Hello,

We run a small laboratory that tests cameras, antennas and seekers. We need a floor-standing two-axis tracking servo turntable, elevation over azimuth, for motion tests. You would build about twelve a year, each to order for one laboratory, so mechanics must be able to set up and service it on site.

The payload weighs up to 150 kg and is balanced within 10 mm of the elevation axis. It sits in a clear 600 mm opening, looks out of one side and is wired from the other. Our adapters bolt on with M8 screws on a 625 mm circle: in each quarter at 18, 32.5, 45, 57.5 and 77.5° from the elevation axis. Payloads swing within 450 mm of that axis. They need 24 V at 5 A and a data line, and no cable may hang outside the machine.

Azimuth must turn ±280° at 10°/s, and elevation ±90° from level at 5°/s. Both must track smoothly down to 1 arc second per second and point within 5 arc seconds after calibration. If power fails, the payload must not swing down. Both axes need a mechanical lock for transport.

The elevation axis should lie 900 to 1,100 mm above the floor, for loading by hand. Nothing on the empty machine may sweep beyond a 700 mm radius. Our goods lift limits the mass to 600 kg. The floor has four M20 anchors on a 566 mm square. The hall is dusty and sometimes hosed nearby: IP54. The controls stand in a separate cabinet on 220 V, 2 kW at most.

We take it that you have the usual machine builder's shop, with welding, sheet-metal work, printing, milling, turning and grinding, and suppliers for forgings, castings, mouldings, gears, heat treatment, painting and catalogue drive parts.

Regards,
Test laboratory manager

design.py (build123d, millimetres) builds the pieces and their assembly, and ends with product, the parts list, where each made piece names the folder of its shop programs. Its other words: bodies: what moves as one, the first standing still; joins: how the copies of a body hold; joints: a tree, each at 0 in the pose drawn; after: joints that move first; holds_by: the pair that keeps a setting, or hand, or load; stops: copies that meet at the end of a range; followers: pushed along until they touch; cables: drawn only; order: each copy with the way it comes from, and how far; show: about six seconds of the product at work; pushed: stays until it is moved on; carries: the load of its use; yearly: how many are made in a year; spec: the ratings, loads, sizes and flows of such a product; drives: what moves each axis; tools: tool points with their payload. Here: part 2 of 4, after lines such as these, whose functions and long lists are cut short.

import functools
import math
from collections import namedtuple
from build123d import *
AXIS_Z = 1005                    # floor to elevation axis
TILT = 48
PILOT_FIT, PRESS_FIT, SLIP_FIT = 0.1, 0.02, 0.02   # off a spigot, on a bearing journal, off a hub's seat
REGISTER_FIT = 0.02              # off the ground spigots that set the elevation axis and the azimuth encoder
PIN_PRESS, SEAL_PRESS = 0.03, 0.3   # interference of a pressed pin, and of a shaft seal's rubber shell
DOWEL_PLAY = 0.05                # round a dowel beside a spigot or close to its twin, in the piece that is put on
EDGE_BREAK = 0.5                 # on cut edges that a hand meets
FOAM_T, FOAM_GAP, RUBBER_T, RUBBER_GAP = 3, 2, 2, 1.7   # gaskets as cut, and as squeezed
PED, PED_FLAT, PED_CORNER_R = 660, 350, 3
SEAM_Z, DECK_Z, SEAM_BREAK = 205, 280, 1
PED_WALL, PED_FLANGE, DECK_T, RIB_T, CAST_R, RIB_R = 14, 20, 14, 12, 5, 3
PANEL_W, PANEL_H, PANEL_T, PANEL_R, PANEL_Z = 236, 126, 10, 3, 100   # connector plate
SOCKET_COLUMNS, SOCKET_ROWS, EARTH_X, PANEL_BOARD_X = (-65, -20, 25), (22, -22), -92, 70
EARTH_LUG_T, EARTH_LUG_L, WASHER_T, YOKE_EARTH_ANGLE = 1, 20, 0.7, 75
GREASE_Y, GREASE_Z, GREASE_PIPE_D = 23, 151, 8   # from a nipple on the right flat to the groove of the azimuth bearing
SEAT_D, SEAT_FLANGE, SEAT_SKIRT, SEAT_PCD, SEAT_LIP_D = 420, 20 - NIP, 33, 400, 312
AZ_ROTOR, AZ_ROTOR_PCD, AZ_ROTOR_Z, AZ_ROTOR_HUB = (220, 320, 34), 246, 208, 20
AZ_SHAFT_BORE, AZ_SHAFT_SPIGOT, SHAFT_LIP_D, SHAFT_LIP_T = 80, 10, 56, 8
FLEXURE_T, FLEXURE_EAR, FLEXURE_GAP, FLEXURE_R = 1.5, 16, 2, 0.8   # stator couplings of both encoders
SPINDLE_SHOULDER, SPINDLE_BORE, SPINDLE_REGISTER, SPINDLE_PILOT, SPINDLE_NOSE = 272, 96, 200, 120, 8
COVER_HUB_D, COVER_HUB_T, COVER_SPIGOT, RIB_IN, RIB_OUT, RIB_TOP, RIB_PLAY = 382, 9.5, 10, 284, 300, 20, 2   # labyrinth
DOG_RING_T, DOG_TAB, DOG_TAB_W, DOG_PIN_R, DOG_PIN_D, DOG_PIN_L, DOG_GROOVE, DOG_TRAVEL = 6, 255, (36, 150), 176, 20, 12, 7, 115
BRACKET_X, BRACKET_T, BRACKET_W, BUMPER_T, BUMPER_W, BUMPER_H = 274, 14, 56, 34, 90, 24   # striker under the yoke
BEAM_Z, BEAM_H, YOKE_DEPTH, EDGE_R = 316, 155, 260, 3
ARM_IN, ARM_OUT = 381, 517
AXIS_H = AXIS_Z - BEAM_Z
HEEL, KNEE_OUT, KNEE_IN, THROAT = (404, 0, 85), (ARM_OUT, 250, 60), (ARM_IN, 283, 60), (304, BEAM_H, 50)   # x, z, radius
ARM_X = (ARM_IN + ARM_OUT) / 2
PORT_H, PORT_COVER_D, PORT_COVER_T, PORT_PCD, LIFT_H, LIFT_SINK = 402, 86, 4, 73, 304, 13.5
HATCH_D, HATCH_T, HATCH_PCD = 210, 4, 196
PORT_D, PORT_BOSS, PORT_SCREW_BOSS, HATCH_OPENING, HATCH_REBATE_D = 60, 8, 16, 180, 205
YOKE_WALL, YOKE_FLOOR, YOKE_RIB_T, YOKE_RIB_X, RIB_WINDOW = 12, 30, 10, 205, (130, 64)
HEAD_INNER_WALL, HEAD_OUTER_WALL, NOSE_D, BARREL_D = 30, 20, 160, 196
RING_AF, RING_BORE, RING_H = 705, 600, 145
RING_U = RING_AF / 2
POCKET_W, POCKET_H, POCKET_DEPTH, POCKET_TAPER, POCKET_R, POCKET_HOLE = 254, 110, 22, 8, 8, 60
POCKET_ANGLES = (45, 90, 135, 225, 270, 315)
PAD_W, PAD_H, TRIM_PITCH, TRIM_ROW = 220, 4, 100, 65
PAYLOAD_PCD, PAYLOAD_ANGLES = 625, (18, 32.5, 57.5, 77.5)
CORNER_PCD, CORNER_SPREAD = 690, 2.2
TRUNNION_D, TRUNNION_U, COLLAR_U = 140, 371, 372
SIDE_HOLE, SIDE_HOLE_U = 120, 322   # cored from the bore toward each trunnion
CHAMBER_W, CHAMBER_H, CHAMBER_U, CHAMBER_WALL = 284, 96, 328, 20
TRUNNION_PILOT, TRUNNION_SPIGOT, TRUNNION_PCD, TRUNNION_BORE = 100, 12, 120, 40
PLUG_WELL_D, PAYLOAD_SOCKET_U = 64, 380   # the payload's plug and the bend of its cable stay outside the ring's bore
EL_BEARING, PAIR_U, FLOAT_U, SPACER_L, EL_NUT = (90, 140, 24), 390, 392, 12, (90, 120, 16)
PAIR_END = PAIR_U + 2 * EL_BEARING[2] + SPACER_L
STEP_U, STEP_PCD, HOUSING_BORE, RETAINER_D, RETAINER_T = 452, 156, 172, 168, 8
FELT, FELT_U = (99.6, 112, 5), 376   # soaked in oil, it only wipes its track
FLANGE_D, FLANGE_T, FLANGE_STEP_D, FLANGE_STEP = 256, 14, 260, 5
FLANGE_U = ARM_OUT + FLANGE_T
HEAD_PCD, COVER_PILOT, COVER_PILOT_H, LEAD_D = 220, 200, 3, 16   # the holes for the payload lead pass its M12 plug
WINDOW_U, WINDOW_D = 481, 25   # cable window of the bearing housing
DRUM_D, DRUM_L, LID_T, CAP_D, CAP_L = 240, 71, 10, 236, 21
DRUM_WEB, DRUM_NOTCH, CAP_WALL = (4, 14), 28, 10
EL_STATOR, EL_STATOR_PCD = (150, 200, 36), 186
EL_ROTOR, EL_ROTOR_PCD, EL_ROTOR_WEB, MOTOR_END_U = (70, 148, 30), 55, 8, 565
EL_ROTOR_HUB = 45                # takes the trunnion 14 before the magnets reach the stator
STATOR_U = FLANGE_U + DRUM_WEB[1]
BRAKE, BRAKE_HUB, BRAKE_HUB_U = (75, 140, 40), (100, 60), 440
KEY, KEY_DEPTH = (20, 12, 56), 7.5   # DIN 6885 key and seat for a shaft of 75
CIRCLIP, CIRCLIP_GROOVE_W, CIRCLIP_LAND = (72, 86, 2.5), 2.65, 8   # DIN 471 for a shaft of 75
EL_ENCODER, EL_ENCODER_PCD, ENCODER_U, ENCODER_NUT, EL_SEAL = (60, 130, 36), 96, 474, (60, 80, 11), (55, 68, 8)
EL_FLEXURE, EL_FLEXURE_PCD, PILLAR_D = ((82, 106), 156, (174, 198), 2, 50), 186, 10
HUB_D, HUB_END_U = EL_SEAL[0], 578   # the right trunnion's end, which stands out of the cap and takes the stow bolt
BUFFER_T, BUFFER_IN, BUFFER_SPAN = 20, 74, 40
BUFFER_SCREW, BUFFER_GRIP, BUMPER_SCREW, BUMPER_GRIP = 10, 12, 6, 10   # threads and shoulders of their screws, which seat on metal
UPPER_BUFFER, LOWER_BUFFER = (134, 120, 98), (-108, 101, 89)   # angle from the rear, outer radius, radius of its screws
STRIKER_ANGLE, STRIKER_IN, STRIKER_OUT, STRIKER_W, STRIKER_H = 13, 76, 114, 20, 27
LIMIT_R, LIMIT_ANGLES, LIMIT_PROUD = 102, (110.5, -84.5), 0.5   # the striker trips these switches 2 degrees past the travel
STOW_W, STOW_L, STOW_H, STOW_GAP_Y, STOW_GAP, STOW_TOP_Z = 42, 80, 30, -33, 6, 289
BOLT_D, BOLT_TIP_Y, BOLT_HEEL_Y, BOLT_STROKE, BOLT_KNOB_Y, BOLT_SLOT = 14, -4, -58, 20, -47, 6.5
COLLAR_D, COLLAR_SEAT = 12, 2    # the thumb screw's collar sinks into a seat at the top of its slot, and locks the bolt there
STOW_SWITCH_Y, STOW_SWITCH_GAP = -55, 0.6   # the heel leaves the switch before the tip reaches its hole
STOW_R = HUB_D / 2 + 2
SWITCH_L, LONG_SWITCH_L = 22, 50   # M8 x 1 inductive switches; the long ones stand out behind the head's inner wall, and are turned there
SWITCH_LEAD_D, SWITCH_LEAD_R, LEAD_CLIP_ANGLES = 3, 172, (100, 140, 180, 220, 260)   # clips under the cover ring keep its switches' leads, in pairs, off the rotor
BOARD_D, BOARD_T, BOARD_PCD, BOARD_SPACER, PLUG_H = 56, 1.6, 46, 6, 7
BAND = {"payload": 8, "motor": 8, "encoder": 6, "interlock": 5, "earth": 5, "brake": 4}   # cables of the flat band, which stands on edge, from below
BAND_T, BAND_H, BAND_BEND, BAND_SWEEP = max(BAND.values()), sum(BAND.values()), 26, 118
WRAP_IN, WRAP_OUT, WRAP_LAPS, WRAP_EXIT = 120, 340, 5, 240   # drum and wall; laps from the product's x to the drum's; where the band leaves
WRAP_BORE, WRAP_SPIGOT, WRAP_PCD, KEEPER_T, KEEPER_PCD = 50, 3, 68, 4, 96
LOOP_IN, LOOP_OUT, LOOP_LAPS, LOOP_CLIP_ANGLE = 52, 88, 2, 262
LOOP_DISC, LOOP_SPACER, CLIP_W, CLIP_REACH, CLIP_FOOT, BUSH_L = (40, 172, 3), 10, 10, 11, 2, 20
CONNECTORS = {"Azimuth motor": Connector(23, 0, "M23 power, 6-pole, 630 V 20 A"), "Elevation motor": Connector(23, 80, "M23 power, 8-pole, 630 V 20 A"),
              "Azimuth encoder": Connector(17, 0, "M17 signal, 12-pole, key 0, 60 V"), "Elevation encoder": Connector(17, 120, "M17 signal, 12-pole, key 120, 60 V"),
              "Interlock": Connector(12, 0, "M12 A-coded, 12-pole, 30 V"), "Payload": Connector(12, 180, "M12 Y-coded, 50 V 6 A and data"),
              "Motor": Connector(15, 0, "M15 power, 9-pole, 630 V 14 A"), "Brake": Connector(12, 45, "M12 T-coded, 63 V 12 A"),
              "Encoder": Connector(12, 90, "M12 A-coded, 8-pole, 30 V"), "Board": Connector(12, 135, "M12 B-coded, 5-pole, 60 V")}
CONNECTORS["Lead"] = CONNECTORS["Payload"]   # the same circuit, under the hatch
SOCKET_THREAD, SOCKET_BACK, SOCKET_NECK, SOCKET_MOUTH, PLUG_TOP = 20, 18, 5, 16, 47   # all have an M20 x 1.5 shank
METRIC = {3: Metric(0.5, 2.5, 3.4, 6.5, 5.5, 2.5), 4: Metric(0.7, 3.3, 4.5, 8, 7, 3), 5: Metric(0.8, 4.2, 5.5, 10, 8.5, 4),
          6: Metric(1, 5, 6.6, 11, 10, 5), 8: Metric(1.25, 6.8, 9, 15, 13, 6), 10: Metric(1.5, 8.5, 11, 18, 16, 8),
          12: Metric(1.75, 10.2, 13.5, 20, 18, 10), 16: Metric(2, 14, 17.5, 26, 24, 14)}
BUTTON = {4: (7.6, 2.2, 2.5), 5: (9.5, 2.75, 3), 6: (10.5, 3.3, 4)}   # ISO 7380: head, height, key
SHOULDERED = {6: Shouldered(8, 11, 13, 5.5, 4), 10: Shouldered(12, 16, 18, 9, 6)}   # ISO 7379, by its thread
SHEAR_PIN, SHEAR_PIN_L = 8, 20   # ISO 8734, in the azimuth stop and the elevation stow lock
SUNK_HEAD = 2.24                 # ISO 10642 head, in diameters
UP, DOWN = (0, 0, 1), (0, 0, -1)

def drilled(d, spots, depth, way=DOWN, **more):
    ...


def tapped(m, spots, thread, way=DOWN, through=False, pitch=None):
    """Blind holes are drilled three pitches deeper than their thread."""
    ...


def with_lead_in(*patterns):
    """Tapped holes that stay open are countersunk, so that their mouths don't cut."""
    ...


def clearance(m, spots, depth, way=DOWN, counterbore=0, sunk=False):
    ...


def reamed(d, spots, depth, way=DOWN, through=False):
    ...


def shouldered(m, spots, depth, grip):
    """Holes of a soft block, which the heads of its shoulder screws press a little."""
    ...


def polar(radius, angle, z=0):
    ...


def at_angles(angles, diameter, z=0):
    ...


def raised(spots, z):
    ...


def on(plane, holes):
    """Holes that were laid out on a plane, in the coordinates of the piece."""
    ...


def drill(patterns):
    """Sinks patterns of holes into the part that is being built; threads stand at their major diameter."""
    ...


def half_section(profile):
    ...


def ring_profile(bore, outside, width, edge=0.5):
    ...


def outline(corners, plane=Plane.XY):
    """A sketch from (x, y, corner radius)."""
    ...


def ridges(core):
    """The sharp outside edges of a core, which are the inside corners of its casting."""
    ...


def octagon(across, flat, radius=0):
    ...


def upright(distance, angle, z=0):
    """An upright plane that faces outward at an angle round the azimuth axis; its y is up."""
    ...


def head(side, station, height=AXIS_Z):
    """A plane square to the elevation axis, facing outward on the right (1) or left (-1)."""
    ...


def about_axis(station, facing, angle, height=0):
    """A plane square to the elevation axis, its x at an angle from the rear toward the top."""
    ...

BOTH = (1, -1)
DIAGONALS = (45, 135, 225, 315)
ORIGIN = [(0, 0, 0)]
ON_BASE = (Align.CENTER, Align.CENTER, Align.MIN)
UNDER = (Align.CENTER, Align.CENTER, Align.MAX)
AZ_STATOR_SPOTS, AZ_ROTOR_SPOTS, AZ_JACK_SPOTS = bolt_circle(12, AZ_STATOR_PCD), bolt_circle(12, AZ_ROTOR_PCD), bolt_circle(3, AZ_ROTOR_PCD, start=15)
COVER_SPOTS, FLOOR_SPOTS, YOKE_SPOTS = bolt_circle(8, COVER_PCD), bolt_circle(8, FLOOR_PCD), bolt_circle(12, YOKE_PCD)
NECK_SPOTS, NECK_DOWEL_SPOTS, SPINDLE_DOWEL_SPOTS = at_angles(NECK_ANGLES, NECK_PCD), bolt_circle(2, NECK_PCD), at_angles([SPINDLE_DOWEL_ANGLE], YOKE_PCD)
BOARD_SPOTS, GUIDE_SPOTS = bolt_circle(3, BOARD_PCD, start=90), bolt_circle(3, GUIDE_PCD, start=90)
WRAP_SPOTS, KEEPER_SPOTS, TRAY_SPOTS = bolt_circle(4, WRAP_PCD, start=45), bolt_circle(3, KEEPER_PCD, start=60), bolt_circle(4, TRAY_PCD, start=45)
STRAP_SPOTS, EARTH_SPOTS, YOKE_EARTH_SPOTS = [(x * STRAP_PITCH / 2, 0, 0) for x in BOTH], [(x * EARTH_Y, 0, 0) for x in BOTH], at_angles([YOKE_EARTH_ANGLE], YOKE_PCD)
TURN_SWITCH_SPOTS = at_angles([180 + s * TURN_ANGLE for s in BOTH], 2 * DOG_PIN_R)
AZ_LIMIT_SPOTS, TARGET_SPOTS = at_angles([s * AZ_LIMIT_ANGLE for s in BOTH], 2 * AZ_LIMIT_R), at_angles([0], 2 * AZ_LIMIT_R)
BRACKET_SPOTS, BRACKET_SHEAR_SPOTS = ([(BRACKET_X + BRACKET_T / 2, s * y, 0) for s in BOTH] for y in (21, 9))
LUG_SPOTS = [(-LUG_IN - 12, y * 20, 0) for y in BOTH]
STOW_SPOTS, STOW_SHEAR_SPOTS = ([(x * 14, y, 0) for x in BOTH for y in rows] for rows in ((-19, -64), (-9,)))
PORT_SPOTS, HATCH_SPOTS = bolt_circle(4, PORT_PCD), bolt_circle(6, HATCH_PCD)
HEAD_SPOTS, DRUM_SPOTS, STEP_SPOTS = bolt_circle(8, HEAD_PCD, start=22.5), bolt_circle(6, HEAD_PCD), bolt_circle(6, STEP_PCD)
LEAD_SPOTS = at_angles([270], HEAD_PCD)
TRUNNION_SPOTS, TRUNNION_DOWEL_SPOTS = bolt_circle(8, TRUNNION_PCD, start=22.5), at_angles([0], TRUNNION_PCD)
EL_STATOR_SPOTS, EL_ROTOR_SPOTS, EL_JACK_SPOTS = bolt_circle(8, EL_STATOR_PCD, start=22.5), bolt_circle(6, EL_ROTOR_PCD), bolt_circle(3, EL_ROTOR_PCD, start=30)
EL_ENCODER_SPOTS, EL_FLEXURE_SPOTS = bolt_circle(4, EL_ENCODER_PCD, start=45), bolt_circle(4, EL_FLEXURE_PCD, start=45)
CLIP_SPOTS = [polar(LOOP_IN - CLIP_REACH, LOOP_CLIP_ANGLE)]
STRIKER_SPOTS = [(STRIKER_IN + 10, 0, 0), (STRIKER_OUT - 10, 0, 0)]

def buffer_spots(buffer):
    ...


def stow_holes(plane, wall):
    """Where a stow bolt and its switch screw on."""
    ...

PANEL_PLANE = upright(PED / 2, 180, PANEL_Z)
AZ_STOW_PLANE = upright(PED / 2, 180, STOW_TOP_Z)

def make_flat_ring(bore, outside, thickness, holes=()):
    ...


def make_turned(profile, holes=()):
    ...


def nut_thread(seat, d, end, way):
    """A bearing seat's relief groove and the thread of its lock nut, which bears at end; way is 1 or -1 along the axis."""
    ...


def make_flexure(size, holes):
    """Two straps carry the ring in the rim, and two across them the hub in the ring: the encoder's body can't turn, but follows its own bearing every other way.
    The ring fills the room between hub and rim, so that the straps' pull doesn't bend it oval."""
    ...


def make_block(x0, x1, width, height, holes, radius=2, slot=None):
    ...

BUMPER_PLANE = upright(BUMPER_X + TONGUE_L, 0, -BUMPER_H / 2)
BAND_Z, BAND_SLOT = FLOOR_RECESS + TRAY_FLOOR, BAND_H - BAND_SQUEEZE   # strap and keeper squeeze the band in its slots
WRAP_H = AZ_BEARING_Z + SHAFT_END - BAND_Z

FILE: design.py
BEND_CENTRE_R = (WRAP_IN + BAND_T) / 2 - BAND_BEND   # the bend in the drum touches the band's innermost turn, and ends on a radius
BEND_X, BAND_ENTRY = math.sqrt(BEND_CENTRE_R ** 2 - BAND_BEND ** 2), -math.degrees(math.asin(BAND_BEND / BEND_CENTRE_R))
WRAP_NOSE = polar(WRAP_IN / 2, -17)
WRAP_PROFILE = [(WRAP_BORE, 0, 1), (WRAP_IN, 0, 0.5), (WRAP_IN, WRAP_H, 1), (SHAFT_LIP_D - 2 * PILOT_FIT, WRAP_H), (SHAFT_LIP_D - 2 * PILOT_FIT, WRAP_H + WRAP_SPIGOT, 0.5),
                (WRAP_BORE, WRAP_H + WRAP_SPIGOT, 1)]
WRAP_HOLES = [tapped(5, raised(WRAP_SPOTS, WRAP_H), 14), tapped(4, KEEPER_SPOTS, 12, UP)]
KEEPER_HOLES = [clearance(4, KEEPER_SPOTS, KEEPER_T, UP, sunk=True)]


def make_wrap_drum():
    """Turns with the encoder shaft and winds the band, whose inner end is clamped in its slot; from there upward nothing twists"""
    with BuildPart() as part:
        revolve(half_section(WRAP_PROFILE), Axis.Z)
        with BuildSketch():
            with BuildLine():
                run = Line((0, 0), (BEND_X, 0))
                bend = JernArc(run @ 1, run % 1, BAND_BEND, -BAND_SWEEP)
                Line(bend @ 1, bend @ 1 + (bend % 1) * BAND_BEND)
            trace(line_width=BAND_T)
            with Locations(WRAP_NOSE):   # blunts the edge where the slot runs out
                Circle(BAND_T / 2)
        extrude(amount=BAND_SLOT, dir=UP, mode=Mode.SUBTRACT)
        drill(WRAP_HOLES)
    return part.part


def make_band_keeper():
    return make_flat_ring(0, WRAP_IN, KEEPER_T, KEEPER_HOLES)


# ================================================================== yoke
YOKE_TOP = AXIS_H + YOKE_DEPTH / 2
PORT_PLANES = [Plane((side * ARM_X, face * YOKE_DEPTH / 2, PORT_H), x_dir=(-face, 0, 0), z_dir=(0, face, 0)) for face in (-1, 1) for side in BOTH]
BUFFER_PLANES = {buffer: [about_axis(side * ARM_IN, -side, buffer[0], AXIS_H) for side in BOTH] for buffer in (UPPER_BUFFER, LOWER_BUFFER)}
LIMIT_PLANES = [about_axis(ARM_IN, -1, a, AXIS_H) for a in LIMIT_ANGLES]
HATCH_RECESS, PORT_RECESS = HATCH_T + FOAM_GAP, PORT_COVER_T + RUBBER_GAP
YOKE_OUTER_HOLES = [
    tapped(4, raised(HATCH_SPOTS, BEAM_H - HATCH_RECESS), 9),
    *[on(plane, tapped(4, raised(PORT_SPOTS, -PORT_RECESS), 9)) for plane in PORT_PLANES],
    *[on(head(side, ARM_OUT, AXIS_H), tapped(8, HEAD_SPOTS, HEAD_OUTER_WALL, through=True)) for side in BOTH]]
YOKE_UNDERSIDE_HOLES = [clearance(12, YOKE_SPOTS, YOKE_FLOOR, UP), tapped(10, NECK_SPOTS, 20, UP), reamed(10 - PIN_PRESS, NECK_DOWEL_SPOTS, 15, UP),
                        tapped(6, BRACKET_SPOTS, 15, UP), reamed(SHEAR_PIN - PIN_PRESS, BRACKET_SHEAR_SPOTS, SHEAR_PIN_L / 2, UP), tapped(8, LUG_SPOTS, 20, UP)]
YOKE_EARTH_HOLES = [tapped(6, raised(YOKE_EARTH_SPOTS, YOKE_FLOOR), 13)]   # in the bare seat of the yoke's screws
YOKE_LIFTING_HOLES = [on(plane, tapped(12, [(0, LIFT_H - PORT_H, 0)], 22)._replace(sink=LIFT_SINK)) for plane in PORT_PLANES]
YOKE_HEAD_HOLES = [
    on(head(-1, ARM_OUT, AXIS_H), drilled(LEAD_D, LEAD_SPOTS, HEAD_OUTER_WALL)),
    *[on(plane, tapped(BUFFER_SCREW, buffer_spots(buffer), 19)) for buffer, planes in BUFFER_PLANES.items() for plane in planes],
    *[on(plane, tapped(8, [(LIMIT_R, 0, 0)], HEAD_INNER_WALL, through=True, pitch=1)) for plane in LIMIT_PLANES]]


def yoke_corners(top):
    half = [HEEL, KNEE_OUT, (ARM_OUT, top, 0), (ARM_IN, top, 0), KNEE_IN, THROAT]
    return half + [(-x, z, r) for x, z, r in reversed(half)]


def arch(radius, foot=-50):
    """The side view of the yoke: upright faces that close in a round head."""
    with BuildSketch(Plane.YZ) as sketch:
        with Locations((0, AXIS_H)):
            Circle(radius)
            Rectangle(2 * radius, AXIS_H - foot, align=(Align.CENTER, Align.MAX))
    return sketch.sketch


@functools.cache
def yoke_room():
    """The cored hollow of the yoke, with its ribs, floor and bosses left standing"""
    inside = YOKE_DEPTH / 2 - YOKE_WALL
    with BuildPart() as room:
        extrude(offset(outline(yoke_corners(YOKE_TOP + 50), Plane.XZ), -YOKE_WALL, kind=Kind.INTERSECTION, mode=Mode.PRIVATE), inside, both=True)
        extrude(arch(inside), ARM_OUT, both=True, mode=Mode.INTERSECT)
        with Locations(*[head(side, ARM_IN + HEAD_INNER_WALL, AXIS_H) for side in BOTH]):
            Cylinder(inside + 6, HEAD_INNER_WALL, align=UNDER, mode=Mode.SUBTRACT)
        with Locations(*[head(side, ARM_OUT, AXIS_H) for side in BOTH]):
            Cylinder(inside + 6, HEAD_OUTER_WALL, align=UNDER, mode=Mode.SUBTRACT)
        Box(2 * YOKE_RIB_X, YOKE_DEPTH, YOKE_FLOOR, align=ON_BASE, mode=Mode.SUBTRACT)
        ribs = [upright(YOKE_RIB_X, a, BEAM_H / 2 + 10) for a in (0, 180)] + [Plane((side * ARM_X, 0, LIFT_H), x_dir=(0, 1, 0)) for side in BOTH]
        with BuildSketch(*ribs):
            Rectangle(YOKE_DEPTH, BEAM_H + 10)
            RectangleRounded(*RIB_WINDOW, 25, mode=Mode.SUBTRACT)
        extrude(amount=YOKE_RIB_T / 2, both=True, mode=Mode.SUBTRACT)
        with Locations(*PORT_PLANES):
            with Locations(*PORT_SPOTS):
                Cylinder(PORT_SCREW_BOSS / 2, 20, align=UNDER, mode=Mode.SUBTRACT)
            with Locations((0, LIFT_H - PORT_H)):
                Cylinder(16, 36, align=UNDER, mode=Mode.SUBTRACT)
        with Locations((0, 0, BEAM_H)):   # the hatch's pad runs from wall to wall, so that a riser feeds it
            Box(HATCH_D + 8, YOKE_DEPTH, 21, align=UNDER, mode=Mode.SUBTRACT)
        with BuildSketch():
            with Locations(*LUG_SPOTS):
                Circle(12)
            with Locations((BRACKET_X + BRACKET_T / 2, 0)):
                SlotCenterToCenter(2 * BRACKET_SPOTS[0][1], 24, rotation=90)
        extrude(amount=31, mode=Mode.SUBTRACT)
        fillet(ridges(room.part), RIB_R)
    return room.part


def stepped_bore(mouth, step, bore, depth, lead=0.5, bore_lead=()):
    """The section of a recess with a lead-in, and of the hole below it."""
    return [(0, 0), (mouth + 2 * lead, 0), (mouth, -lead), (mouth, -step), (bore, -step, *bore_lead), (bore, -depth), (0, -depth)]


HEAD_BORE = [(0, 0), (BARREL_D + 2, 0), (BARREL_D, -1), (BARREL_D, -HEAD_OUTER_WALL - 1), (NOSE_D, -HEAD_OUTER_WALL - 1), (NOSE_D, ARM_IN - ARM_OUT), (0, ARM_IN - ARM_OUT)]


def in_the_throat(edge):
    return abs(edge.center().X) < ARM_IN + 1 and edge.center().Z > BEAM_H - 1


def make_yoke():
    with BuildPart() as part:
        extrude(outline(yoke_corners(YOKE_TOP + 50), Plane.XZ), YOKE_DEPTH / 2, both=True)
        fillet(part.edges().filter_by(lambda e: abs(e.center().Y) > 1 and e.center().Z < YOKE_TOP and not in_the_throat(e)), EDGE_R)
        extrude(arch(YOKE_DEPTH / 2), ARM_OUT + 10, both=True, mode=Mode.INTERSECT)
        fillet(part.edges().filter_by(lambda e: (abs(e.center().Y) > 1 or e.center().Z > AXIS_H + 1) and in_the_throat(e)), EDGE_R)
        add(yoke_room(), mode=Mode.SUBTRACT)
        bores = [*[(plane, stepped_bore(PORT_COVER_D + 1, PORT_RECESS, PORT_D, 22, bore_lead=[1])) for plane in PORT_PLANES],
                 *[(head(side, ARM_OUT, AXIS_H), HEAD_BORE) for side in BOTH],
                 (Plane.XY.offset(BEAM_H), stepped_bore(HATCH_D + 1, HATCH_T, HATCH_OPENING, 23)),
                 (Plane.XY.offset(BEAM_H), [(0, 0), (HATCH_REBATE_D, 0), (HATCH_REBATE_D, -HATCH_RECESS), (0, -HATCH_RECESS)]),
                 (Plane.XY.rotated((180, 0, 0)), stepped_bore(SPINDLE_PILOT, YOKE_FLOOR + 1, SPINDLE_PILOT - 2, YOKE_FLOOR + 2, 1))]
        for plane, profile in bores:
            revolve(plane * half_section(profile), Axis(plane.origin, plane.z_dir), mode=Mode.SUBTRACT)
        drill(YOKE_OUTER_HOLES + YOKE_UNDERSIDE_HOLES + YOKE_EARTH_HOLES + YOKE_LIFTING_HOLES + YOKE_HEAD_HOLES)
    return part.part


PORT_INNER = -PORT_COVER_T - PORT_BOSS
ARM_COVER_PROFILE = [(0, PORT_INNER), (BOARD_D, PORT_INNER, 1), (BOARD_D, -PORT_COVER_T), (PORT_COVER_D, -PORT_COVER_T, 0.5), (PORT_COVER_D, 0, 0.5), (0, 0)]
ARM_COVER_HOLES = [clearance(4, PORT_SPOTS, PORT_COVER_T, sunk=True), tapped(3, raised(BOARD_SPOTS, PORT_INNER), 6, UP)]


def make_arm_cover():
    return make_turned(ARM_COVER_PROFILE, ARM_COVER_HOLES)


def make_arm_gasket():
    """Seals on the cover's face, so that the cover comes away with its screws"""
    return make_flat_ring(PORT_D + 2, PORT_COVER_D - 1, RUBBER_T, [clearance(4, PORT_SPOTS, RUBBER_T, UP)])


HATCH_HOLES = [clearance(4, raised(HATCH_SPOTS, HATCH_T), HATCH_T, sunk=True)]


def make_hatch():
    return make_flat_ring(0, HATCH_D, HATCH_T, HATCH_HOLES)


def make_hatch_gasket():
    return make_flat_ring(HATCH_OPENING + 1, HATCH_REBATE_D - 1, FOAM_T, [clearance(4, HATCH_SPOTS, FOAM_T, UP)])


def make_buffer(buffer):
    with BuildPart() as part:
        with BuildSketch() as sketch:
            Circle(buffer[1])
            Circle(BUFFER_IN, mode=Mode.SUBTRACT)
            Polygon((0, 0), *[polar(2 * buffer[1], s * BUFFER_SPAN / 2)[:2] for s in (-1, 1)], align=None, mode=Mode.INTERSECT)
        extrude(amount=BUFFER_T)
        drill(buffer_holes(buffer))
    return part.part


def buffer_holes(buffer):
    return [shouldered(BUFFER_SCREW, buffer_spots(buffer), BUFFER_T, BUFFER_GRIP)]


def make_upper_buffer():
    return make_buffer(UPPER_BUFFER)


def make_lower_buffer():
    return make_buffer(LOWER_BUFFER)


# ================================================================== elevation axis
def from_station(station, profile):
    """A section laid out by stations on the elevation axis, about the face that the piece bolts on by."""
    return [(d, u - station, *edge) for d, u, *edge in profile]


NOSE_END = ARM_IN + HEAD_INNER_WALL + 4
HOUSING_PROFILE = from_station(ARM_OUT, [
    (TRUNNION_PILOT + 1, COLLAR_U, 0.5), (TRUNNION_D, COLLAR_U, 1), (TRUNNION_D, ARM_IN + 0.5), (NOSE_D - REGISTER_FIT, ARM_IN + 0.5, 1), (NOSE_D - REGISTER_FIT, NOSE_END),
    (BARREL_D - 6, NOSE_END, 1), (BARREL_D - 6, ARM_OUT - HEAD_OUTER_WALL - 1), (BARREL_D - REGISTER_FIT, ARM_OUT - HEAD_OUTER_WALL - 1, 1), (BARREL_D - REGISTER_FIT, ARM_OUT),
    (FLANGE_STEP_D, ARM_OUT, 0.5), (FLANGE_STEP_D, ARM_OUT + FLANGE_STEP, 0.5), (FLANGE_D, ARM_OUT + FLANGE_STEP), (FLANGE_D, FLANGE_U, 1),
    (COVER_PILOT - PILOT_FIT, FLANGE_U), (COVER_PILOT - PILOT_FIT, FLANGE_U + COVER_PILOT_H, 0.5), (HOUSING_BORE, FLANGE_U + COVER_PILOT_H, 1), (HOUSING_BORE, STEP_U),
    (EL_BEARING[1], STEP_U, 1), (EL_BEARING[1], PAIR_U), (EL_BEARING[1] - 10, PAIR_U), (EL_BEARING[1] - 10, PAIR_U - 4), (TRUNNION_PILOT + 1, PAIR_U - 4, 0.5),
    (TRUNNION_PILOT + 1, FELT_U + FELT[2]), (FELT[1], FELT_U + FELT[2]), (FELT[1], FELT_U), (TRUNNION_PILOT + 1, FELT_U)])
HOUSING_CBORE = 8.5
HOUSING_HOLES = {"yoke": clearance(8, raised(HEAD_SPOTS, FLANGE_T), FLANGE_T, counterbore=HOUSING_CBORE),
                 "drum": tapped(6, raised(DRUM_SPOTS, FLANGE_T), FLANGE_T, through=True),
                 "lead": drilled(LEAD_D, raised(LEAD_SPOTS, FLANGE_T), FLANGE_T),
                 "step": tapped(6, raised(STEP_SPOTS, STEP_U - ARM_OUT), 14),
                 "flexure": tapped(4, raised(EL_FLEXURE_SPOTS, FLANGE_T + COVER_PILOT_H), 8),
                 "window": drilled(WINDOW_D, [(0, -BARREL_D / 2, WINDOW_U - ARM_OUT)], 16, (0, 1, 0))}


def make_bearing_housing():
    return make_turned(HOUSING_PROFILE, HOUSING_HOLES.values())


def make_felt_ring():
    return make_flat_ring(*FELT)


def trunnion_root(shoulder, nut):
    """Spigot, flange, felt track, bearing journal and lock nut thread, which both trunnions share."""
    return [(TRUNNION_PILOT - REGISTER_FIT, RING_U - TRUNNION_SPIGOT, 1), (TRUNNION_PILOT - REGISTER_FIT, RING_U), (TRUNNION_D, RING_U, 1), (TRUNNION_D, TRUNNION_U, 1),
            (TRUNNION_PILOT, TRUNNION_U), (TRUNNION_PILOT, shoulder, 1), (EL_BEARING[0] + PRESS_FIT, shoulder),
            *nut_thread(EL_BEARING[0] + PRESS_FIT, EL_NUT[0], nut, 1), (EL_NUT[0], nut + EL_NUT[2] + 2, 1.5)]


FLOAT_END, ENCODER_END = FLOAT_U + EL_BEARING[2], ENCODER_U + EL_ENCODER[2]
ROTOR_U, CIRCLIP_U = STATOR_U + (EL_STATOR[2] - EL_ROTOR[2]) / 2, BRAKE_HUB_U + BRAKE_HUB[1]
BRAKE_SEAT, SOCKET_WEB_U = BRAKE[0] - SLIP_FIT, PAYLOAD_SOCKET_U + 12
MOTOR_TRUNNION_PROFILE = from_station(RING_U, [
    *trunnion_root(FLOAT_U, FLOAT_END), (EL_NUT[0] - 6, FLOAT_END + EL_NUT[2] + 2), (EL_NUT[0] - 6, BRAKE_HUB_U, 0.5), (BRAKE_SEAT, BRAKE_HUB_U),
    (BRAKE_SEAT, CIRCLIP_U), (CIRCLIP[0], CIRCLIP_U), (CIRCLIP[0], CIRCLIP_U + CIRCLIP_GROOVE_W), (BRAKE_SEAT, CIRCLIP_U + CIRCLIP_GROOVE_W),
    (BRAKE_SEAT, CIRCLIP_U + CIRCLIP_LAND, 1), (EL_ROTOR[0] - SLIP_FIT, CIRCLIP_U + CIRCLIP_LAND), (EL_ROTOR[0] - SLIP_FIT, MOTOR_END_U, 1),
    (TRUNNION_BORE, MOTOR_END_U, 1), (TRUNNION_BORE, SOCKET_WEB_U), (0, SOCKET_WEB_U), (0, PAYLOAD_SOCKET_U), (PLUG_WELL_D, PAYLOAD_SOCKET_U),
    (PLUG_WELL_D, RING_U - TRUNNION_SPIGOT, 1)])
ENCODER_TRUNNION_PROFILE = from_station(RING_U, [
    *trunnion_root(PAIR_U, PAIR_END), (EL_ENCODER[0] + 12, PAIR_END + EL_NUT[2] + 2), (EL_ENCODER[0] + 12, ENCODER_U, 0.5), (EL_ENCODER[0] - SLIP_FIT, ENCODER_U),
    *nut_thread(EL_ENCODER[0] - SLIP_FIT, ENCODER_NUT[0], ENCODER_END, 1), (ENCODER_NUT[0], ENCODER_END + ENCODER_NUT[2] + 2, 1.5),
    (HUB_D, ENCODER_END + ENCODER_NUT[2] + 2), (HUB_D, HUB_END_U, 1.5), (0, HUB_END_U),
    (0, PAIR_END), (TRUNNION_BORE, PAIR_END), (TRUNNION_BORE, RING_U - TRUNNION_SPIGOT, 1)])
TRUNNION_T, TRUNNION_CBORE = TRUNNION_U - RING_U, 8.5
TRUNNION_HOLES = [clearance(8, raised(TRUNNION_SPOTS, TRUNNION_T), TRUNNION_T, counterbore=TRUNNION_CBORE), reamed(8 + DOWEL_PLAY, TRUNNION_DOWEL_SPOTS, 12, UP)]
MOTOR_TRUNNION_HOLES = [*TRUNNION_HOLES, tapped(6, raised(EL_ROTOR_SPOTS, MOTOR_END_U - RING_U), 14),
                        tapped(SOCKET_THREAD, [(0, 0, PAYLOAD_SOCKET_U - RING_U)], SOCKET_WEB_U - PAYLOAD_SOCKET_U, UP, through=True, pitch=1.5)]

STOW_BORE = drilled(BOLT_D + 0.2, [(0, -HUB_D / 2, FLANGE_U + CAP_L + STOW_H / 2 - RING_U)], BOLT_STROKE + BOLT_TIP_Y - 1, (0, 1, 0), through=False, flat=True, sink=BOLT_D + 2)
KEY_PLANE = Plane((0, BRAKE[0] / 2 - KEY_DEPTH, BRAKE_HUB_U + BRAKE_HUB[1] / 2 - RING_U), x_dir=(0, 0, 1), z_dir=(0, 1, 0))


def make_motor_trunnion():
    with BuildPart() as part:
        revolve(half_section(MOTOR_TRUNNION_PROFILE), Axis.Z)
        with BuildSketch(KEY_PLANE):
            SlotOverall(KEY[2], KEY[0])
        extrude(amount=KEY[1], mode=Mode.SUBTRACT)
        drill(MOTOR_TRUNNION_HOLES)
    return part.part


def make_encoder_trunnion():
    return make_turned(ENCODER_TRUNNION_PROFILE, [*TRUNNION_HOLES, STOW_BORE])


INNER_SPACER_PROFILE = ring_profile(EL_BEARING[0] + PILOT_FIT, EL_BEARING[0] + 13, SPACER_L)   # both spacers are ground to one width, which keeps the matched bearings' preload
OUTER_SPACER_PROFILE = ring_profile(EL_BEARING[1] - 13, EL_BEARING[1] - PILOT_FIT, SPACER_L)
RETAINER_NIP = 1                 # stays open with matched bearings that are each 0.38 under their width; its screws take 4 N m
RETAINER_U = STEP_U + RETAINER_NIP
RETAINER_PROFILE = [(EL_BEARING[1] - 12, PAIR_END - RETAINER_U, 0.5), (EL_BEARING[1] - PILOT_FIT, PAIR_END - RETAINER_U, 0.5), (EL_BEARING[1] - PILOT_FIT, 0), (RETAINER_D, 0, 0.5),
                    (RETAINER_D, RETAINER_T, 0.5), (EL_BEARING[1] - 12, RETAINER_T, 0.5)]
RETAINER_HOLES = [clearance(6, raised(STEP_SPOTS, RETAINER_T), RETAINER_T)]


def make_inner_spacer():
    return make_turned(INNER_SPACER_PROFILE)


def make_outer_spacer():
    return make_turned(OUTER_SPACER_PROFILE)


def make_retaining_ring():
    return make_turned(RETAINER_PROFILE, RETAINER_HOLES)


DRUM_PROFILE = [(COVER_PILOT, 0, 0.5), (DRUM_D, 0, 0.5), (DRUM_D, DRUM_L, 0.7), (EL_STATOR[1], DRUM_L, 1), (EL_STATOR[1], DRUM_WEB[1]),
                (HOUSING_BORE, DRUM_WEB[1], 0.5), (HOUSING_BORE, DRUM_WEB[0], 0.5), (COVER_PILOT, DRUM_WEB[0])]
DRUM_CBORE = 21
DRUM_HOLES = [clearance(6, raised(DRUM_SPOTS, DRUM_L), DRUM_L, counterbore=DRUM_CBORE), tapped(5, raised(HEAD_SPOTS, DRUM_L), 12),
              tapped(5, raised(EL_STATOR_SPOTS, DRUM_WEB[0]), DRUM_WEB[1] - DRUM_WEB[0], UP, through=True), drilled(LEAD_D, raised(LEAD_SPOTS, DRUM_L), DRUM_L)]


LOOP_EXIT = 270 - math.degrees(math.acos(2 * LOOP_OUT / HEAD_PCD))
NOTCH_ENDS = [polar(LOOP_OUT, angle)[:2] for angle in (270, LOOP_EXIT)]


def make_drum():
    with BuildPart() as part:
        revolve(half_section(DRUM_PROFILE), Axis.Z)
        with BuildSketch(Plane.XY.offset(DRUM_L)):   # the payload lead turns into its spiral here
            for end in NOTCH_ENDS:
                SlotCenterPoint((Vector(end) + Vector(LEAD_SPOTS[0])) / 2, end, LEAD_D)
        extrude(amount=-DRUM_NOTCH, mode=Mode.SUBTRACT)
        drill(DRUM_HOLES)
    return part.part


LOOP_DISC_HOLES = [clearance(6, EL_JACK_SPOTS, LOOP_DISC[2], UP), tapped(4, CLIP_SPOTS, LOOP_DISC[2], UP, through=True)]


def make_loop_disc():
    """Stands on the rotor's jacking threads; it carries the clip that winds the payload lead, and keeps the lead off the motor"""
    return make_flat_ring(*LOOP_DISC, LOOP_DISC_HOLES)


LID_PROFILE = [(0, -2), (EL_STATOR[1] - PILOT_FIT, -2, 0.5), (EL_STATOR[1] - PILOT_FIT, 0), (DRUM_D, 0, 0.7), (DRUM_D, LID_T, 1.5), (0, LID_T)]
LID_HOLES = [clearance(5, raised(HEAD_SPOTS, LID_T), LID_T)]


def make_lid():
    return make_turned(LID_PROFILE, LID_HOLES)


CAP_INSIDE, CAP_CBORE = CAP_L - CAP_WALL, 6.5
CAP_PROFILE = [(COVER_PILOT, 0, 0.5), (CAP_D, 0, 0.5), (CAP_D, CAP_L, 1.5), (EL_SEAL[0] + 1, CAP_L, 0.5), (EL_SEAL[0] + 1, CAP_INSIDE + EL_SEAL[2]),
               (EL_SEAL[1], CAP_INSIDE + EL_SEAL[2]), (EL_SEAL[1], CAP_INSIDE, 0.5), (COVER_PILOT, CAP_INSIDE)]
CAP_STOW_PLANE = Plane((0, -STOW_R, CAP_L))
CAP_HOLES = [clearance(6, raised(DRUM_SPOTS, CAP_L), CAP_L, counterbore=CAP_CBORE)._replace(sink=METRIC[6].counterbore + 2 * EDGE_BREAK),
             *stow_holes(CAP_STOW_PLANE, CAP_WALL), on(CAP_STOW_PLANE, reamed(SHEAR_PIN - PIN_PRESS, STOW_SHEAR_SPOTS, CAP_WALL, through=True))]


def make_cap():
    return make_turned(CAP_PROFILE, CAP_HOLES)


def make_elevation_flexure():
    """Clamps on the right housing, and on four pillars of the encoder"""
    return make_flexure(EL_FLEXURE, [clearance(4, EL_FLEXURE_SPOTS + EL_ENCODER_SPOTS, FLEXURE_T, UP)])


STOW_CBORE, STOW_SWITCH_ROOM = 8, 13   # the steel stands back from the switch's face, which is to see the bolt alone
STOW_HOLES = [clearance(5, raised(STOW_SPOTS, STOW_H), STOW_H, counterbore=STOW_CBORE),
              drilled(STOW_SWITCH_ROOM, [(0, STOW_SWITCH_Y, 0)], STOW_H / 2, UP, through=False, flat=True),
              reamed(SHEAR_PIN + DOWEL_PLAY, STOW_SHEAR_SPOTS, SHEAR_PIN_L - CAP_WALL + 1, UP), reamed(BOLT_D, [(0, 0, STOW_H / 2)], STOW_L, (0, -1, 0), through=True)]
STOW_SLOT_PLANE = Plane((-STOW_W / 2, BOLT_KNOB_Y + BOLT_STROKE / 2, STOW_H / 2), x_dir=(0, 1, 0), z_dir=(-1, 0, 0))
STOW_SLOT_L, STOW_EDGE, COLLAR_SEAT_D = BOLT_STROKE + 6, 2, COLLAR_D + 0.4


def make_stow_body():
    """The bolt leaves it toward +y. Its two guide blocks are one piece, with a gap milled between them"""
    with BuildPart() as part:
        Box(STOW_W, STOW_L, STOW_H, align=(Align.CENTER, Align.MAX, Align.MIN))
        chamfer(part.edges().group_by(Axis.Z)[-1], STOW_EDGE)
        with Locations((0, STOW_GAP_Y, STOW_H)):
            Box(STOW_W, STOW_GAP, STOW_GAP, align=UNDER, mode=Mode.SUBTRACT)
        with BuildSketch(STOW_SLOT_PLANE):
            SlotOverall(STOW_SLOT_L, BOLT_SLOT)
        extrude(amount=-STOW_W / 2, mode=Mode.SUBTRACT)
        with Locations(STOW_SLOT_PLANE * Pos(BOLT_STROKE / 2, 0)):
            Hole(COLLAR_SEAT_D / 2, COLLAR_SEAT)
        drill(STOW_HOLES)
    return part.part


BOLT_PROFILE = [(0, BOLT_HEEL_Y), (BOLT_D - 0.04, BOLT_HEEL_Y, 0.5), (BOLT_D - 0.04, BOLT_TIP_Y - 3), (BOLT_D - 2, BOLT_TIP_Y), (0, BOLT_TIP_Y)]
BOLT_HOLES = [tapped(6, [(-BOLT_D / 2, 0, BOLT_KNOB_Y)], BOLT_D, (1, 0, 0), through=True)]


def make_stow_bolt():
    return make_turned(BOLT_PROFILE, BOLT_HOLES)


# ================================================================== payload ring
RING_OUTLINE = octagon(RING_AF, RING_AF * math.tan(math.pi / 8))
PAYLOAD_SPOTS = at_angles([turn + s * a for turn in (0, 180) for s in BOTH for a in PAYLOAD_ANGLES], PAYLOAD_PCD)
DIAGONAL_SPOTS = at_angles(DIAGONALS, PAYLOAD_PCD)
CORNER_SPOTS = at_angles([22.5 + 45 * k + s * CORNER_SPREAD for k in range(8) for s in BOTH], CORNER_PCD)
TRIM_SPOTS = [(k * TRIM_PITCH, y * TRIM_ROW, 0) for k in (-1, 0, 1) for y in BOTH]
STRIKER_PLANES = [about_axis(side * RING_U, side, STRIKER_ANGLE) for side in BOTH]
FLANK_HOLES = [
    *with_lead_in(*[on(upright(RING_U, a), tapped(6, TRIM_SPOTS, 12)) for a in (90, 270)]),
    *[on(head(side, RING_U, 0), holes) for side in BOTH for holes in (tapped(8, TRUNNION_SPOTS, 17), reamed(8 - PIN_PRESS, TRUNNION_DOWEL_SPOTS, 10))],
    *[on(plane, tapped(8, STRIKER_SPOTS, 16)) for plane in STRIKER_PLANES]]
RING_HOLES = with_lead_in(
    tapped(8, raised(PAYLOAD_SPOTS, RING_H / 2), 12), tapped(6, raised(CORNER_SPOTS, RING_H / 2), 12),
    tapped(8, [(x, y, -RING_H / 2 - PAD_H * (abs(x) < PAD_W / 2)) for x, y, _ in PAYLOAD_SPOTS], 12, UP),
    *[tapped(8, raised(DIAGONAL_SPOTS, s * RING_H / 2), 16, (0, 0, -s))._replace(depth=(RING_H - POCKET_HOLE) / 2 + 2) for s in BOTH])


FLARE_Z, FLARE = RING_BORE / 2 + EDGE_BREAK - RING_U, 3   # a pocket's hole opens toward the bore, which leaves its edge broken
POCKET_HOLE_PROFILE = [(0, 0), (POCKET_HOLE, 0), (POCKET_HOLE, FLARE_Z), (POCKET_HOLE + 2 * FLARE, FLARE_Z - FLARE), (POCKET_HOLE + 2 * FLARE, FLARE_Z - 30), (0, FLARE_Z - 30)]
SEAT_RELIEF_D, SEAT_RELIEF_U = TRUNNION_PILOT + 2 * FLARE, CHAMBER_U + 2   # cored behind each trunnion seat


def seat_relief(stock=0):
    """Its section along the elevation axis; it breaks the seat's inner edge."""
    return [(0, SIDE_HOLE_U - 1), (SEAT_RELIEF_D, SIDE_HOLE_U - 1), (SEAT_RELIEF_D, SEAT_RELIEF_U - FLARE), (TRUNNION_PILOT - 2 * stock, SEAT_RELIEF_U + stock), (0, SEAT_RELIEF_U + stock)]


@functools.cache
def ring_pocket():
    """One cored pocket with its round hole, sunk into a flat that faces +z."""
    with BuildPart() as pocket:
        with BuildSketch():
            RectangleRounded(POCKET_W, POCKET_H, POCKET_R)
        extrude(amount=-POCKET_DEPTH, taper=POCKET_TAPER)
        fillet(pocket.edges().group_by(Axis.Z)[0], 3)
        with BuildSketch():   # the broken edge of its mouth is cast
            RectangleRounded(POCKET_W + 2 * EDGE_BREAK, POCKET_H + 2 * EDGE_BREAK, POCKET_R + EDGE_BREAK)
        extrude(amount=-2 * EDGE_BREAK, taper=45)
        revolve(half_section(POCKET_HOLE_PROFILE), Axis.Z)
    return pocket.part


@functools.cache
def ring_chamber():
    """Lightens the wall behind a trunnion, and opens into the hole in the bore"""
    with BuildPart() as chamber:
        with BuildSketch():
            Rectangle(CHAMBER_U, CHAMBER_W, align=(Align.MIN, Align.CENTER))
            Circle(RING_BORE / 2 + CHAMBER_WALL, mode=Mode.SUBTRACT)
        extrude(amount=CHAMBER_H / 2, both=True)
        fillet(chamber.edges(), RIB_R)
    return chamber.part


@functools.cache
def side_hole():
    """Cored from the bore toward a trunnion; the broken edge of its mouth is cast."""
    with BuildPart() as hole:
        Cylinder(RING_BORE / 2, RING_H, rotation=(0, 0, 180))
        with Locations(head(1, SIDE_HOLE_U, 0)):
            Cylinder(SIDE_HOLE / 2, 50, align=UNDER)
            chamfer(hole.edges().filter_by(GeomType.BSPLINE), EDGE_BREAK)
            Cylinder(SIDE_HOLE / 2 + 1, 50, align=UNDER, mode=Mode.INTERSECT)
    return hole.part


def make_payload_ring():
    with BuildPart() as part:
        extrude(outline(RING_OUTLINE), RING_H / 2, both=True)
        chamfer(part.edges().group_by(Axis.Z)[-1], 1)
        with Locations((0, 0, -RING_H / 2)):   # pads for the trim plates
            Box(PAD_W, RING_AF, PAD_H, align=UNDER)
        revolve(Plane.XY.offset(RING_H / 2) * half_section(stepped_bore(RING_BORE, RING_H + PAD_H + 1, RING_BORE - 2, RING_H + PAD_H + 2, 1)), Axis.Z, mode=Mode.SUBTRACT)
        pads, underside = (part.faces().filter_by(Plane.XY).group_by(Axis.Z)[k].edges() for k in (0, 1))
        chamfer(pads + underside.filter_by(lambda e: abs(e.center().X) > PAD_W / 2 + 1), EDGE_BREAK)
        with Locations(*[upright(RING_U, a) for a in POCKET_ANGLES]):
            add(ring_pocket(), mode=Mode.SUBTRACT)
        with PolarLocations(0, 2):
            add(side_hole(), mode=Mode.SUBTRACT)
            add(ring_chamber(), mode=Mode.SUBTRACT)
        for side in BOTH:
            revolve(head(side, RING_U, 0) * half_section(stepped_bore(TRUNNION_PILOT, 60, TRUNNION_PILOT - 2, 61, 1)), Axis.X, mode=Mode.SUBTRACT)
            revolve(head(side, 0, 0) * half_section(seat_relief()), Axis.X, mode=Mode.SUBTRACT)
        drill(RING_HOLES + FLANK_HOLES)
    return part.part


STRIKER_CBORE = 8.5              # the limit switches look at these screw heads
STRIKER_HOLES = [clearance(8, raised(STRIKER_SPOTS, STRIKER_H), STRIKER_H, counterbore=STRIKER_CBORE)]


def make_striker():
    return make_block(STRIKER_IN, STRIKER_OUT, STRIKER_W, STRIKER_H, STRIKER_HOLES)


def make_interlock_board():
    return make_flat_ring(0, BOARD_D, BOARD_T, [drilled(3.2, BOARD_SPOTS, BOARD_T, UP)])


# ================================================================== bought parts
def hex_socket(key, top, depth):
    with BuildSketch(Plane.XY.offset(top)) as sketch:
        RegularPolygon(key / 2, 6, major_radius=False)
    extrude(sketch.sketch, -depth, mode=Mode.SUBTRACT)


@functools.cache
def make_cap_screw(m, length):
    """ISO 4762"""
    with BuildPart() as part:
        revolve(half_section([(0, -length), (m, -length, m / 10), (m, 0), (METRIC[m].head, 0), (METRIC[m].head, m, m / 10), (0, m)]), Axis.Z)
        hex_socket(METRIC[m].key, m, 0.55 * m)
    return part.part


@functools.cache
def make_button_screw(m, length):
    """ISO 7380"""
    across, height, key = BUTTON[m]
    with BuildPart() as part:
        with BuildSketch(Plane.XZ):
            with BuildLine():
                Polyline((0.35 * m, height), (0, height), (0, -length), (m / 2, -length), (m / 2, 0), (across / 2, 0), (across / 2, 0.15 * height))
                RadiusArc((across / 2, 0.15 * height), (0.35 * m, height), -m)
            make_face()
        revolve(axis=Axis.Z)
        hex_socket(key, height, 0.6 * height)
    return part.part


@functools.cache
def make_sunk_screw(m, length):
    """ISO 10642"""
    with BuildPart() as part:
        revolve(half_section([(0, -length), (m, -length, m / 10), (m, -(SUNK_HEAD - 1) * m / 2), (SUNK_HEAD * m, 0), (0, 0)]), Axis.Z)
        hex_socket(BUTTON[m][2], 0, 0.44 * m)
    return part.part


@functools.cache
def make_shoulder_screw(m, length):
    """ISO 7379; its length is that of the shoulder."""
    d, thread_length, across, height, key = SHOULDERED[m]
    tip = -length - thread_length
    with BuildPart() as part:
        revolve(half_section([(0, tip), (m, tip, m / 10), (m, -length), (d, -length), (d, 0), (across, 0), (across, height, m / 10), (0, height)]), Axis.Z)
        hex_socket(key, height, 0.6 * height)
    return part.part


def make_nut(d, across, height):
    with BuildPart() as part:
        with BuildSketch():
            RegularPolygon(across / 2, 6, major_radius=False)
            Circle(d / 2, mode=Mode.SUBTRACT)
        extrude(amount=height)
    return part.part


@functools.cache
def make_dowel(d, length):
    """ISO 2338 and ISO 8734"""
    return make_turned([(0, 0), (d, 0, d / 10), (d, length, d / 10), (0, length)])


def make_lifting_plug():
    with BuildPart() as part:
        revolve(half_section([(0, -14), (16, -14, 1), (16, 0), (24, 0), (24, 6, 1), (0, 6)]), Axis.Z)
        hex_socket(8, 6, 8)
    return part.part


def make_thumb_screw():
    return make_turned([(0, -25), (6, -25, 0.5), (6, 0), (COLLAR_D, 0, 0.3), (COLLAR_D, 5), (20, 5, 1), (20, 10, 1), (0, 10)])


@functools.cache
def make_race(size, inner):
    bore, outside, width = size
    section = outside - bore
    land, crest, gap = (bore + 0.3 * section, outside - 0.2 * section, 0) if inner else (outside - 0.3 * section, outside - 0.2 * section, 0.03)
    flank = outside - 0.3 * section
    track = [(land, 0.25 * width - gap), *[(flank, 0.25 * width)] * inner, (crest + 2 * gap, 0.35 * width - gap),
             (crest + 2 * gap, 0.65 * width + gap), *[(flank, 0.75 * width)] * inner, (land, 0.75 * width + gap)]
    lip = bore + 0.3 * section + 1
    faces = [(land, 0)] if inner else [(land, 0), (land, 0.5), (lip, 0.5), (lip, 1.5), (land, 1.5)]
    seat = bore if inner else outside
    return make_turned([(seat, 0, 1.5), *faces, *track, *[(d, width - z) for d, z in reversed(faces)], (seat, width, 1.5)])


@functools.cache
def make_lock_nut(size):
    """DIN 981"""
    thread, outside, width = size
    with BuildPart() as part:
        revolve(half_section([(thread, 0), (outside - 10, 0), (outside, 3), (outside, width), (thread, width)]), Axis.Z)
        with PolarLocations(outside / 2, 4):
            Box(8, 10, width, align=ON_BASE, mode=Mode.SUBTRACT)
    return part.part


def make_shaft_seal(size):
    """DIN 3760; its shell is drawn pressing on the bore, and its lip on the shaft."""
    shaft, outside, width = size
    return make_turned([(outside + SEAL_PRESS, 0, 0.5), (outside + SEAL_PRESS, width, 0.5), (shaft + 2, width), (shaft - 0.4, 0.3 * width), (shaft + 3, 0.15 * width),
                        (shaft + 5, 0.75 * width), (outside - 4, 0.75 * width), (outside - 4, 0)])


def make_grease_pipe():
    """A nipple to DIN 71412 on a straight extension, whose collar is sealed to the pedestal; its taper thread is at the far end."""
    root = (SEAT_D - PED) / 2
    return make_turned([(2.5, root - 10), (6, root - 10, 0.5), (6, root), (GREASE_PIPE_D, root), (GREASE_PIPE_D, 0), (14, 0), (14, 4, 1), (4.5, 4), (4.5, 7),
                        (6.5, 8), (6.5, 10), (4.5, 12), (2.5, 12)])


def make_stator(size, fit, spots, screw, lead=None):
    """A laminated ring with potted windings, and the block where its lead leaves."""
    bore, outside, length = size
    yoke = (bore + 2 * outside) / 3 - 10
    with BuildPart() as part:
        revolve(half_section([(bore, 2, 2), (yoke, 2), (yoke, 0), (outside - fit, 0, 1), (outside - fit, length, 1), (yoke, length),
                              (yoke, length - 2), (bore, length - 2, 2)]), Axis.Z)
        if lead:
            with Locations(Rot(0, 0, lead) * Pos(outside / 2 - 10, 0, length)):
                Box(14, 12, 17, align=ON_BASE)
        drill([clearance(screw, raised(spots, length), length)])
    return part.part


def make_azimuth_rotor():
    """Three jacking screws lower it into the stator and lift it out."""
    bore, outside, length = AZ_ROTOR
    return make_turned([(bore, 0, 1), (outside, 0, 1), (outside, length, 1), (outside - 36, length), (outside - 36, AZ_ROTOR_HUB), (bore, AZ_ROTOR_HUB)],
                       [clearance(8, raised(AZ_ROTOR_SPOTS, AZ_ROTOR_HUB), AZ_ROTOR_HUB), tapped(8, AZ_JACK_SPOTS, AZ_ROTOR_HUB, UP, through=True)])


def make_elevation_rotor():
    """Three jacking screws let it into the stator and draw it out."""
    bore, outside, length = EL_ROTOR
    face = MOTOR_END_U - ROTOR_U
    return make_turned([(bore, face - EL_ROTOR_HUB, 1), (bore + 16, face - EL_ROTOR_HUB), (bore + 16, face), (outside - 28, face), (outside - 28, 0), (outside, 0, 1),
                        (outside, length, 1), (outside - 28, length), (outside - 28, face + EL_ROTOR_WEB), (TRUNNION_BORE, face + EL_ROTOR_WEB), (TRUNNION_BORE, face), (bore, face)],
                       [clearance(6, raised(EL_ROTOR_SPOTS, face + EL_ROTOR_WEB), EL_ROTOR_WEB), tapped(6, raised(EL_JACK_SPOTS, face + EL_ROTOR_WEB), EL_ROTOR_WEB, through=True)])


def make_encoder_hub(size):
    """The hollow shaft of an angle encoder, with its code disc."""
    bore, outside, length = size
    return make_turned([(bore, 0, 0.5), (bore + 15, 0), (bore + 15, 10), (outside - 34, 10), (outside - 34, 13), (bore + 15, 13), (bore + 15, length), (bore, length, 0.5)])


def make_encoder_body(size, holes):
    bore, outside, length = size
    return make_turned([(bore + 16, 0), (outside, 0, 1), (outside, length - 1, 1), (bore + 16, length - 1), (bore + 16, 15), (outside - 31, 15),
                        (outside - 31, 8), (bore + 16, 8)], holes)


def make_brake_body():
    _, outside, length = BRAKE
    return make_turned([(BRAKE_HUB[0] + 2, 0), (RETAINER_D, 0), (RETAINER_D, RETAINER_T), (outside, RETAINER_T), (outside, length, 1), (BRAKE_HUB[0] + 2, length),
                        (BRAKE_HUB[0] + 2, 16.2), (outside - 8, 16.2), (outside - 8, 9.8), (BRAKE_HUB[0] + 2, 9.8)], RETAINER_HOLES)


def make_brake_hub():
    bore, (outside, length), disc = BRAKE[0], BRAKE_HUB, STEP_U + 10 - BRAKE_HUB_U
    with BuildPart() as part:
        revolve(half_section([(bore, 0, 0.5), (outside, 0), (outside, disc), (BRAKE[1] - 10, disc), (BRAKE[1] - 10, disc + 6), (outside, disc + 6),
                              (outside, length), (bore, length, 0.5)]), Axis.Z)
        Box(KEY[0], bore / 2 - KEY_DEPTH + KEY[1] + 0.4, length, align=(Align.CENTER, Align.MIN, Align.MIN), mode=Mode.SUBTRACT)
    return part.part


def make_key():
    with BuildPart() as part:
        with BuildSketch():
            SlotOverall(KEY[2], KEY[0])
        extrude(amount=KEY[1])
    return part.part


def make_circlip():
    bore, outside, thickness = CIRCLIP
    with BuildPart() as part:
        with BuildSketch():
            Circle(outside / 2)
            Circle(bore / 2, mode=Mode.SUBTRACT)
            Rectangle(outside, 6, align=(Align.MIN, Align.CENTER), mode=Mode.SUBTRACT)
            with Locations(*at_angles((-10, 10), (bore + outside) / 2)):
                Circle(1.5, mode=Mode.SUBTRACT)
        extrude(amount=thickness)
    return part.part


def make_switch(length=SWITCH_L):
    """Its sensing face is at z = 0."""
    return make_turned([(0, -length), (8, -length, 0.5), (8, 0, 0.5), (0, 0)])


@functools.cache
def make_socket(name):
    """Its insert is wired on the bench, and clips into the shell from behind."""
    shell, key, _ = CONNECTORS[name]
    with BuildPart() as part:
        revolve(half_section([(0, -SOCKET_BACK), (16, -SOCKET_BACK), (16, -10), (SOCKET_THREAD, -10, 1), (SOCKET_THREAD, 2), (shell, 2), (shell, SOCKET_MOUTH, 0.5),
                              (shell - 3, SOCKET_MOUTH), (shell - 3, 8), (0, 8)]), Axis.Z)
        with BuildSketch():
            RegularPolygon(12.5, 6, major_radius=False)
        extrude(amount=SOCKET_NECK - 1)
        with Locations(Rot(0, 0, key) * Pos(0, shell / 2 - 2, 8)):   # keys the plug
            Box(2, 2, 7, align=ON_BASE)
    return part.part


def make_plug(name):
    shell = CONNECTORS[name].shell
    return make_turned([(shell, SOCKET_NECK), (shell + 3, SOCKET_NECK, 0.5), (shell + 3, SOCKET_MOUTH + 4), (shell + 1, SOCKET_MOUTH + 4), (shell + 1, PLUG_TOP - 10),
                        (10, PLUG_TOP), (0, PLUG_TOP), (0, SOCKET_MOUTH), (shell, SOCKET_MOUTH)])


CLIP_WALL = 1
LOOP_EYE, LEAD_EYE = BAND["payload"] / 2 + CLIP_WALL, SWITCH_LEAD_D + CLIP_WALL


def make_cable_clip(eye=LOOP_EYE):
    """Its screw is at the origin; it is drawn closed on its cable."""
    with BuildPart() as part:
        with BuildSketch(Plane.XZ):
            with Locations((-CLIP_W / 2, 0)):
                Rectangle(CLIP_REACH + CLIP_W / 2, CLIP_FOOT, align=Align.MIN)
            with Locations((CLIP_REACH, eye)):
                Circle(eye)
                Circle(eye - CLIP_WALL, mode=Mode.SUBTRACT)
        extrude(amount=CLIP_W / 2, both=True)
        drill([clearance(4, ORIGIN, CLIP_FOOT, UP)])
    return part.part


def make_cable_bush():
    """Slit along one side; it is drawn pressing on its hole and on its cable."""
    return make_turned(ring_profile(BAND["payload"] - SEAL_PRESS, LEAD_D + SEAL_PRESS, BUSH_L))


def make_earth_lug():
    with BuildPart() as part:
        with BuildSketch():
            Circle(6)
            Rectangle(EARTH_LUG_L, 5, align=(Align.MIN, Align.CENTER))
            Circle(3.2, mode=Mode.SUBTRACT)
        extrude(amount=EARTH_LUG_T)
        with BuildSketch(Plane.YZ.offset(EARTH_LUG_L)):
            with Locations((0, 3.6)):
                Circle(3.5)
        extrude(amount=-EARTH_LUG_L / 2)
    return part.part


# ================================================================== where things stand
def lift(z):
    return Pos(0, 0, z)


def places(frame, spots, z=0, flip=False):
    """A place at each spot of a pattern; flip turns a screw to enter from below."""
    frame = Location(frame) if isinstance(frame, Plane) else frame
    return [frame * Location((x, y, z), (180 * flip, 0, 0)) for x, y, *_ in spots]


def right(station):
    return Location(head(1, station))


def left(station):
    return Location(head(-1, station))


YOKE_AT, RING_AT = lift(BEAM_Z), Location((0, 0, AXIS_Z), (TILT, 0, 0))


def turning(side, station):
    """A place on the elevation axis that turns with the ring."""
    return RING_AT * Location(head(side, station, 0))


PANEL_AT, DOG_AT = Location(PANEL_PLANE), lift(DECK_Z + COVER_HUB_T)
BUMPER_AT, HATCH_AT = YOKE_AT * Location(BUMPER_PLANE), lift(BEAM_Z + BEAM_H - HATCH_T)
PORTS = [YOKE_AT * Location(plane) for plane in PORT_PLANES]
STOWS = [Location(AZ_STOW_PLANE), right(FLANGE_U + CAP_L) * Pos(0, -STOW_R)]
BOARDS = [PANEL_AT * Location((PANEL_BOARD_X, 0, -PANEL_T - BOARD_SPACER), (0, 180, 0)), PORTS[0] * Location((0, 0, PORT_INNER - BOARD_SPACER), (0, 180, 0))]
AZ_LIMITS, TURN_SWITCHES = places(DOG_AT, AZ_LIMIT_SPOTS), places(DOG_AT, TURN_SWITCH_SPOTS, -DOG_GROOVE)
LEAD_CLIPS = [Rot(0, 0, a) * Location((SWITCH_LEAD_R - CLIP_REACH, 0, DECK_Z - COVER_SPIGOT), (180, 0, 0)) for a in LEAD_CLIP_ANGLES]
EL_LIMITS = [YOKE_AT * Location(plane) * Pos(LIMIT_R, 0, LIMIT_PROUD) for plane in LIMIT_PLANES]
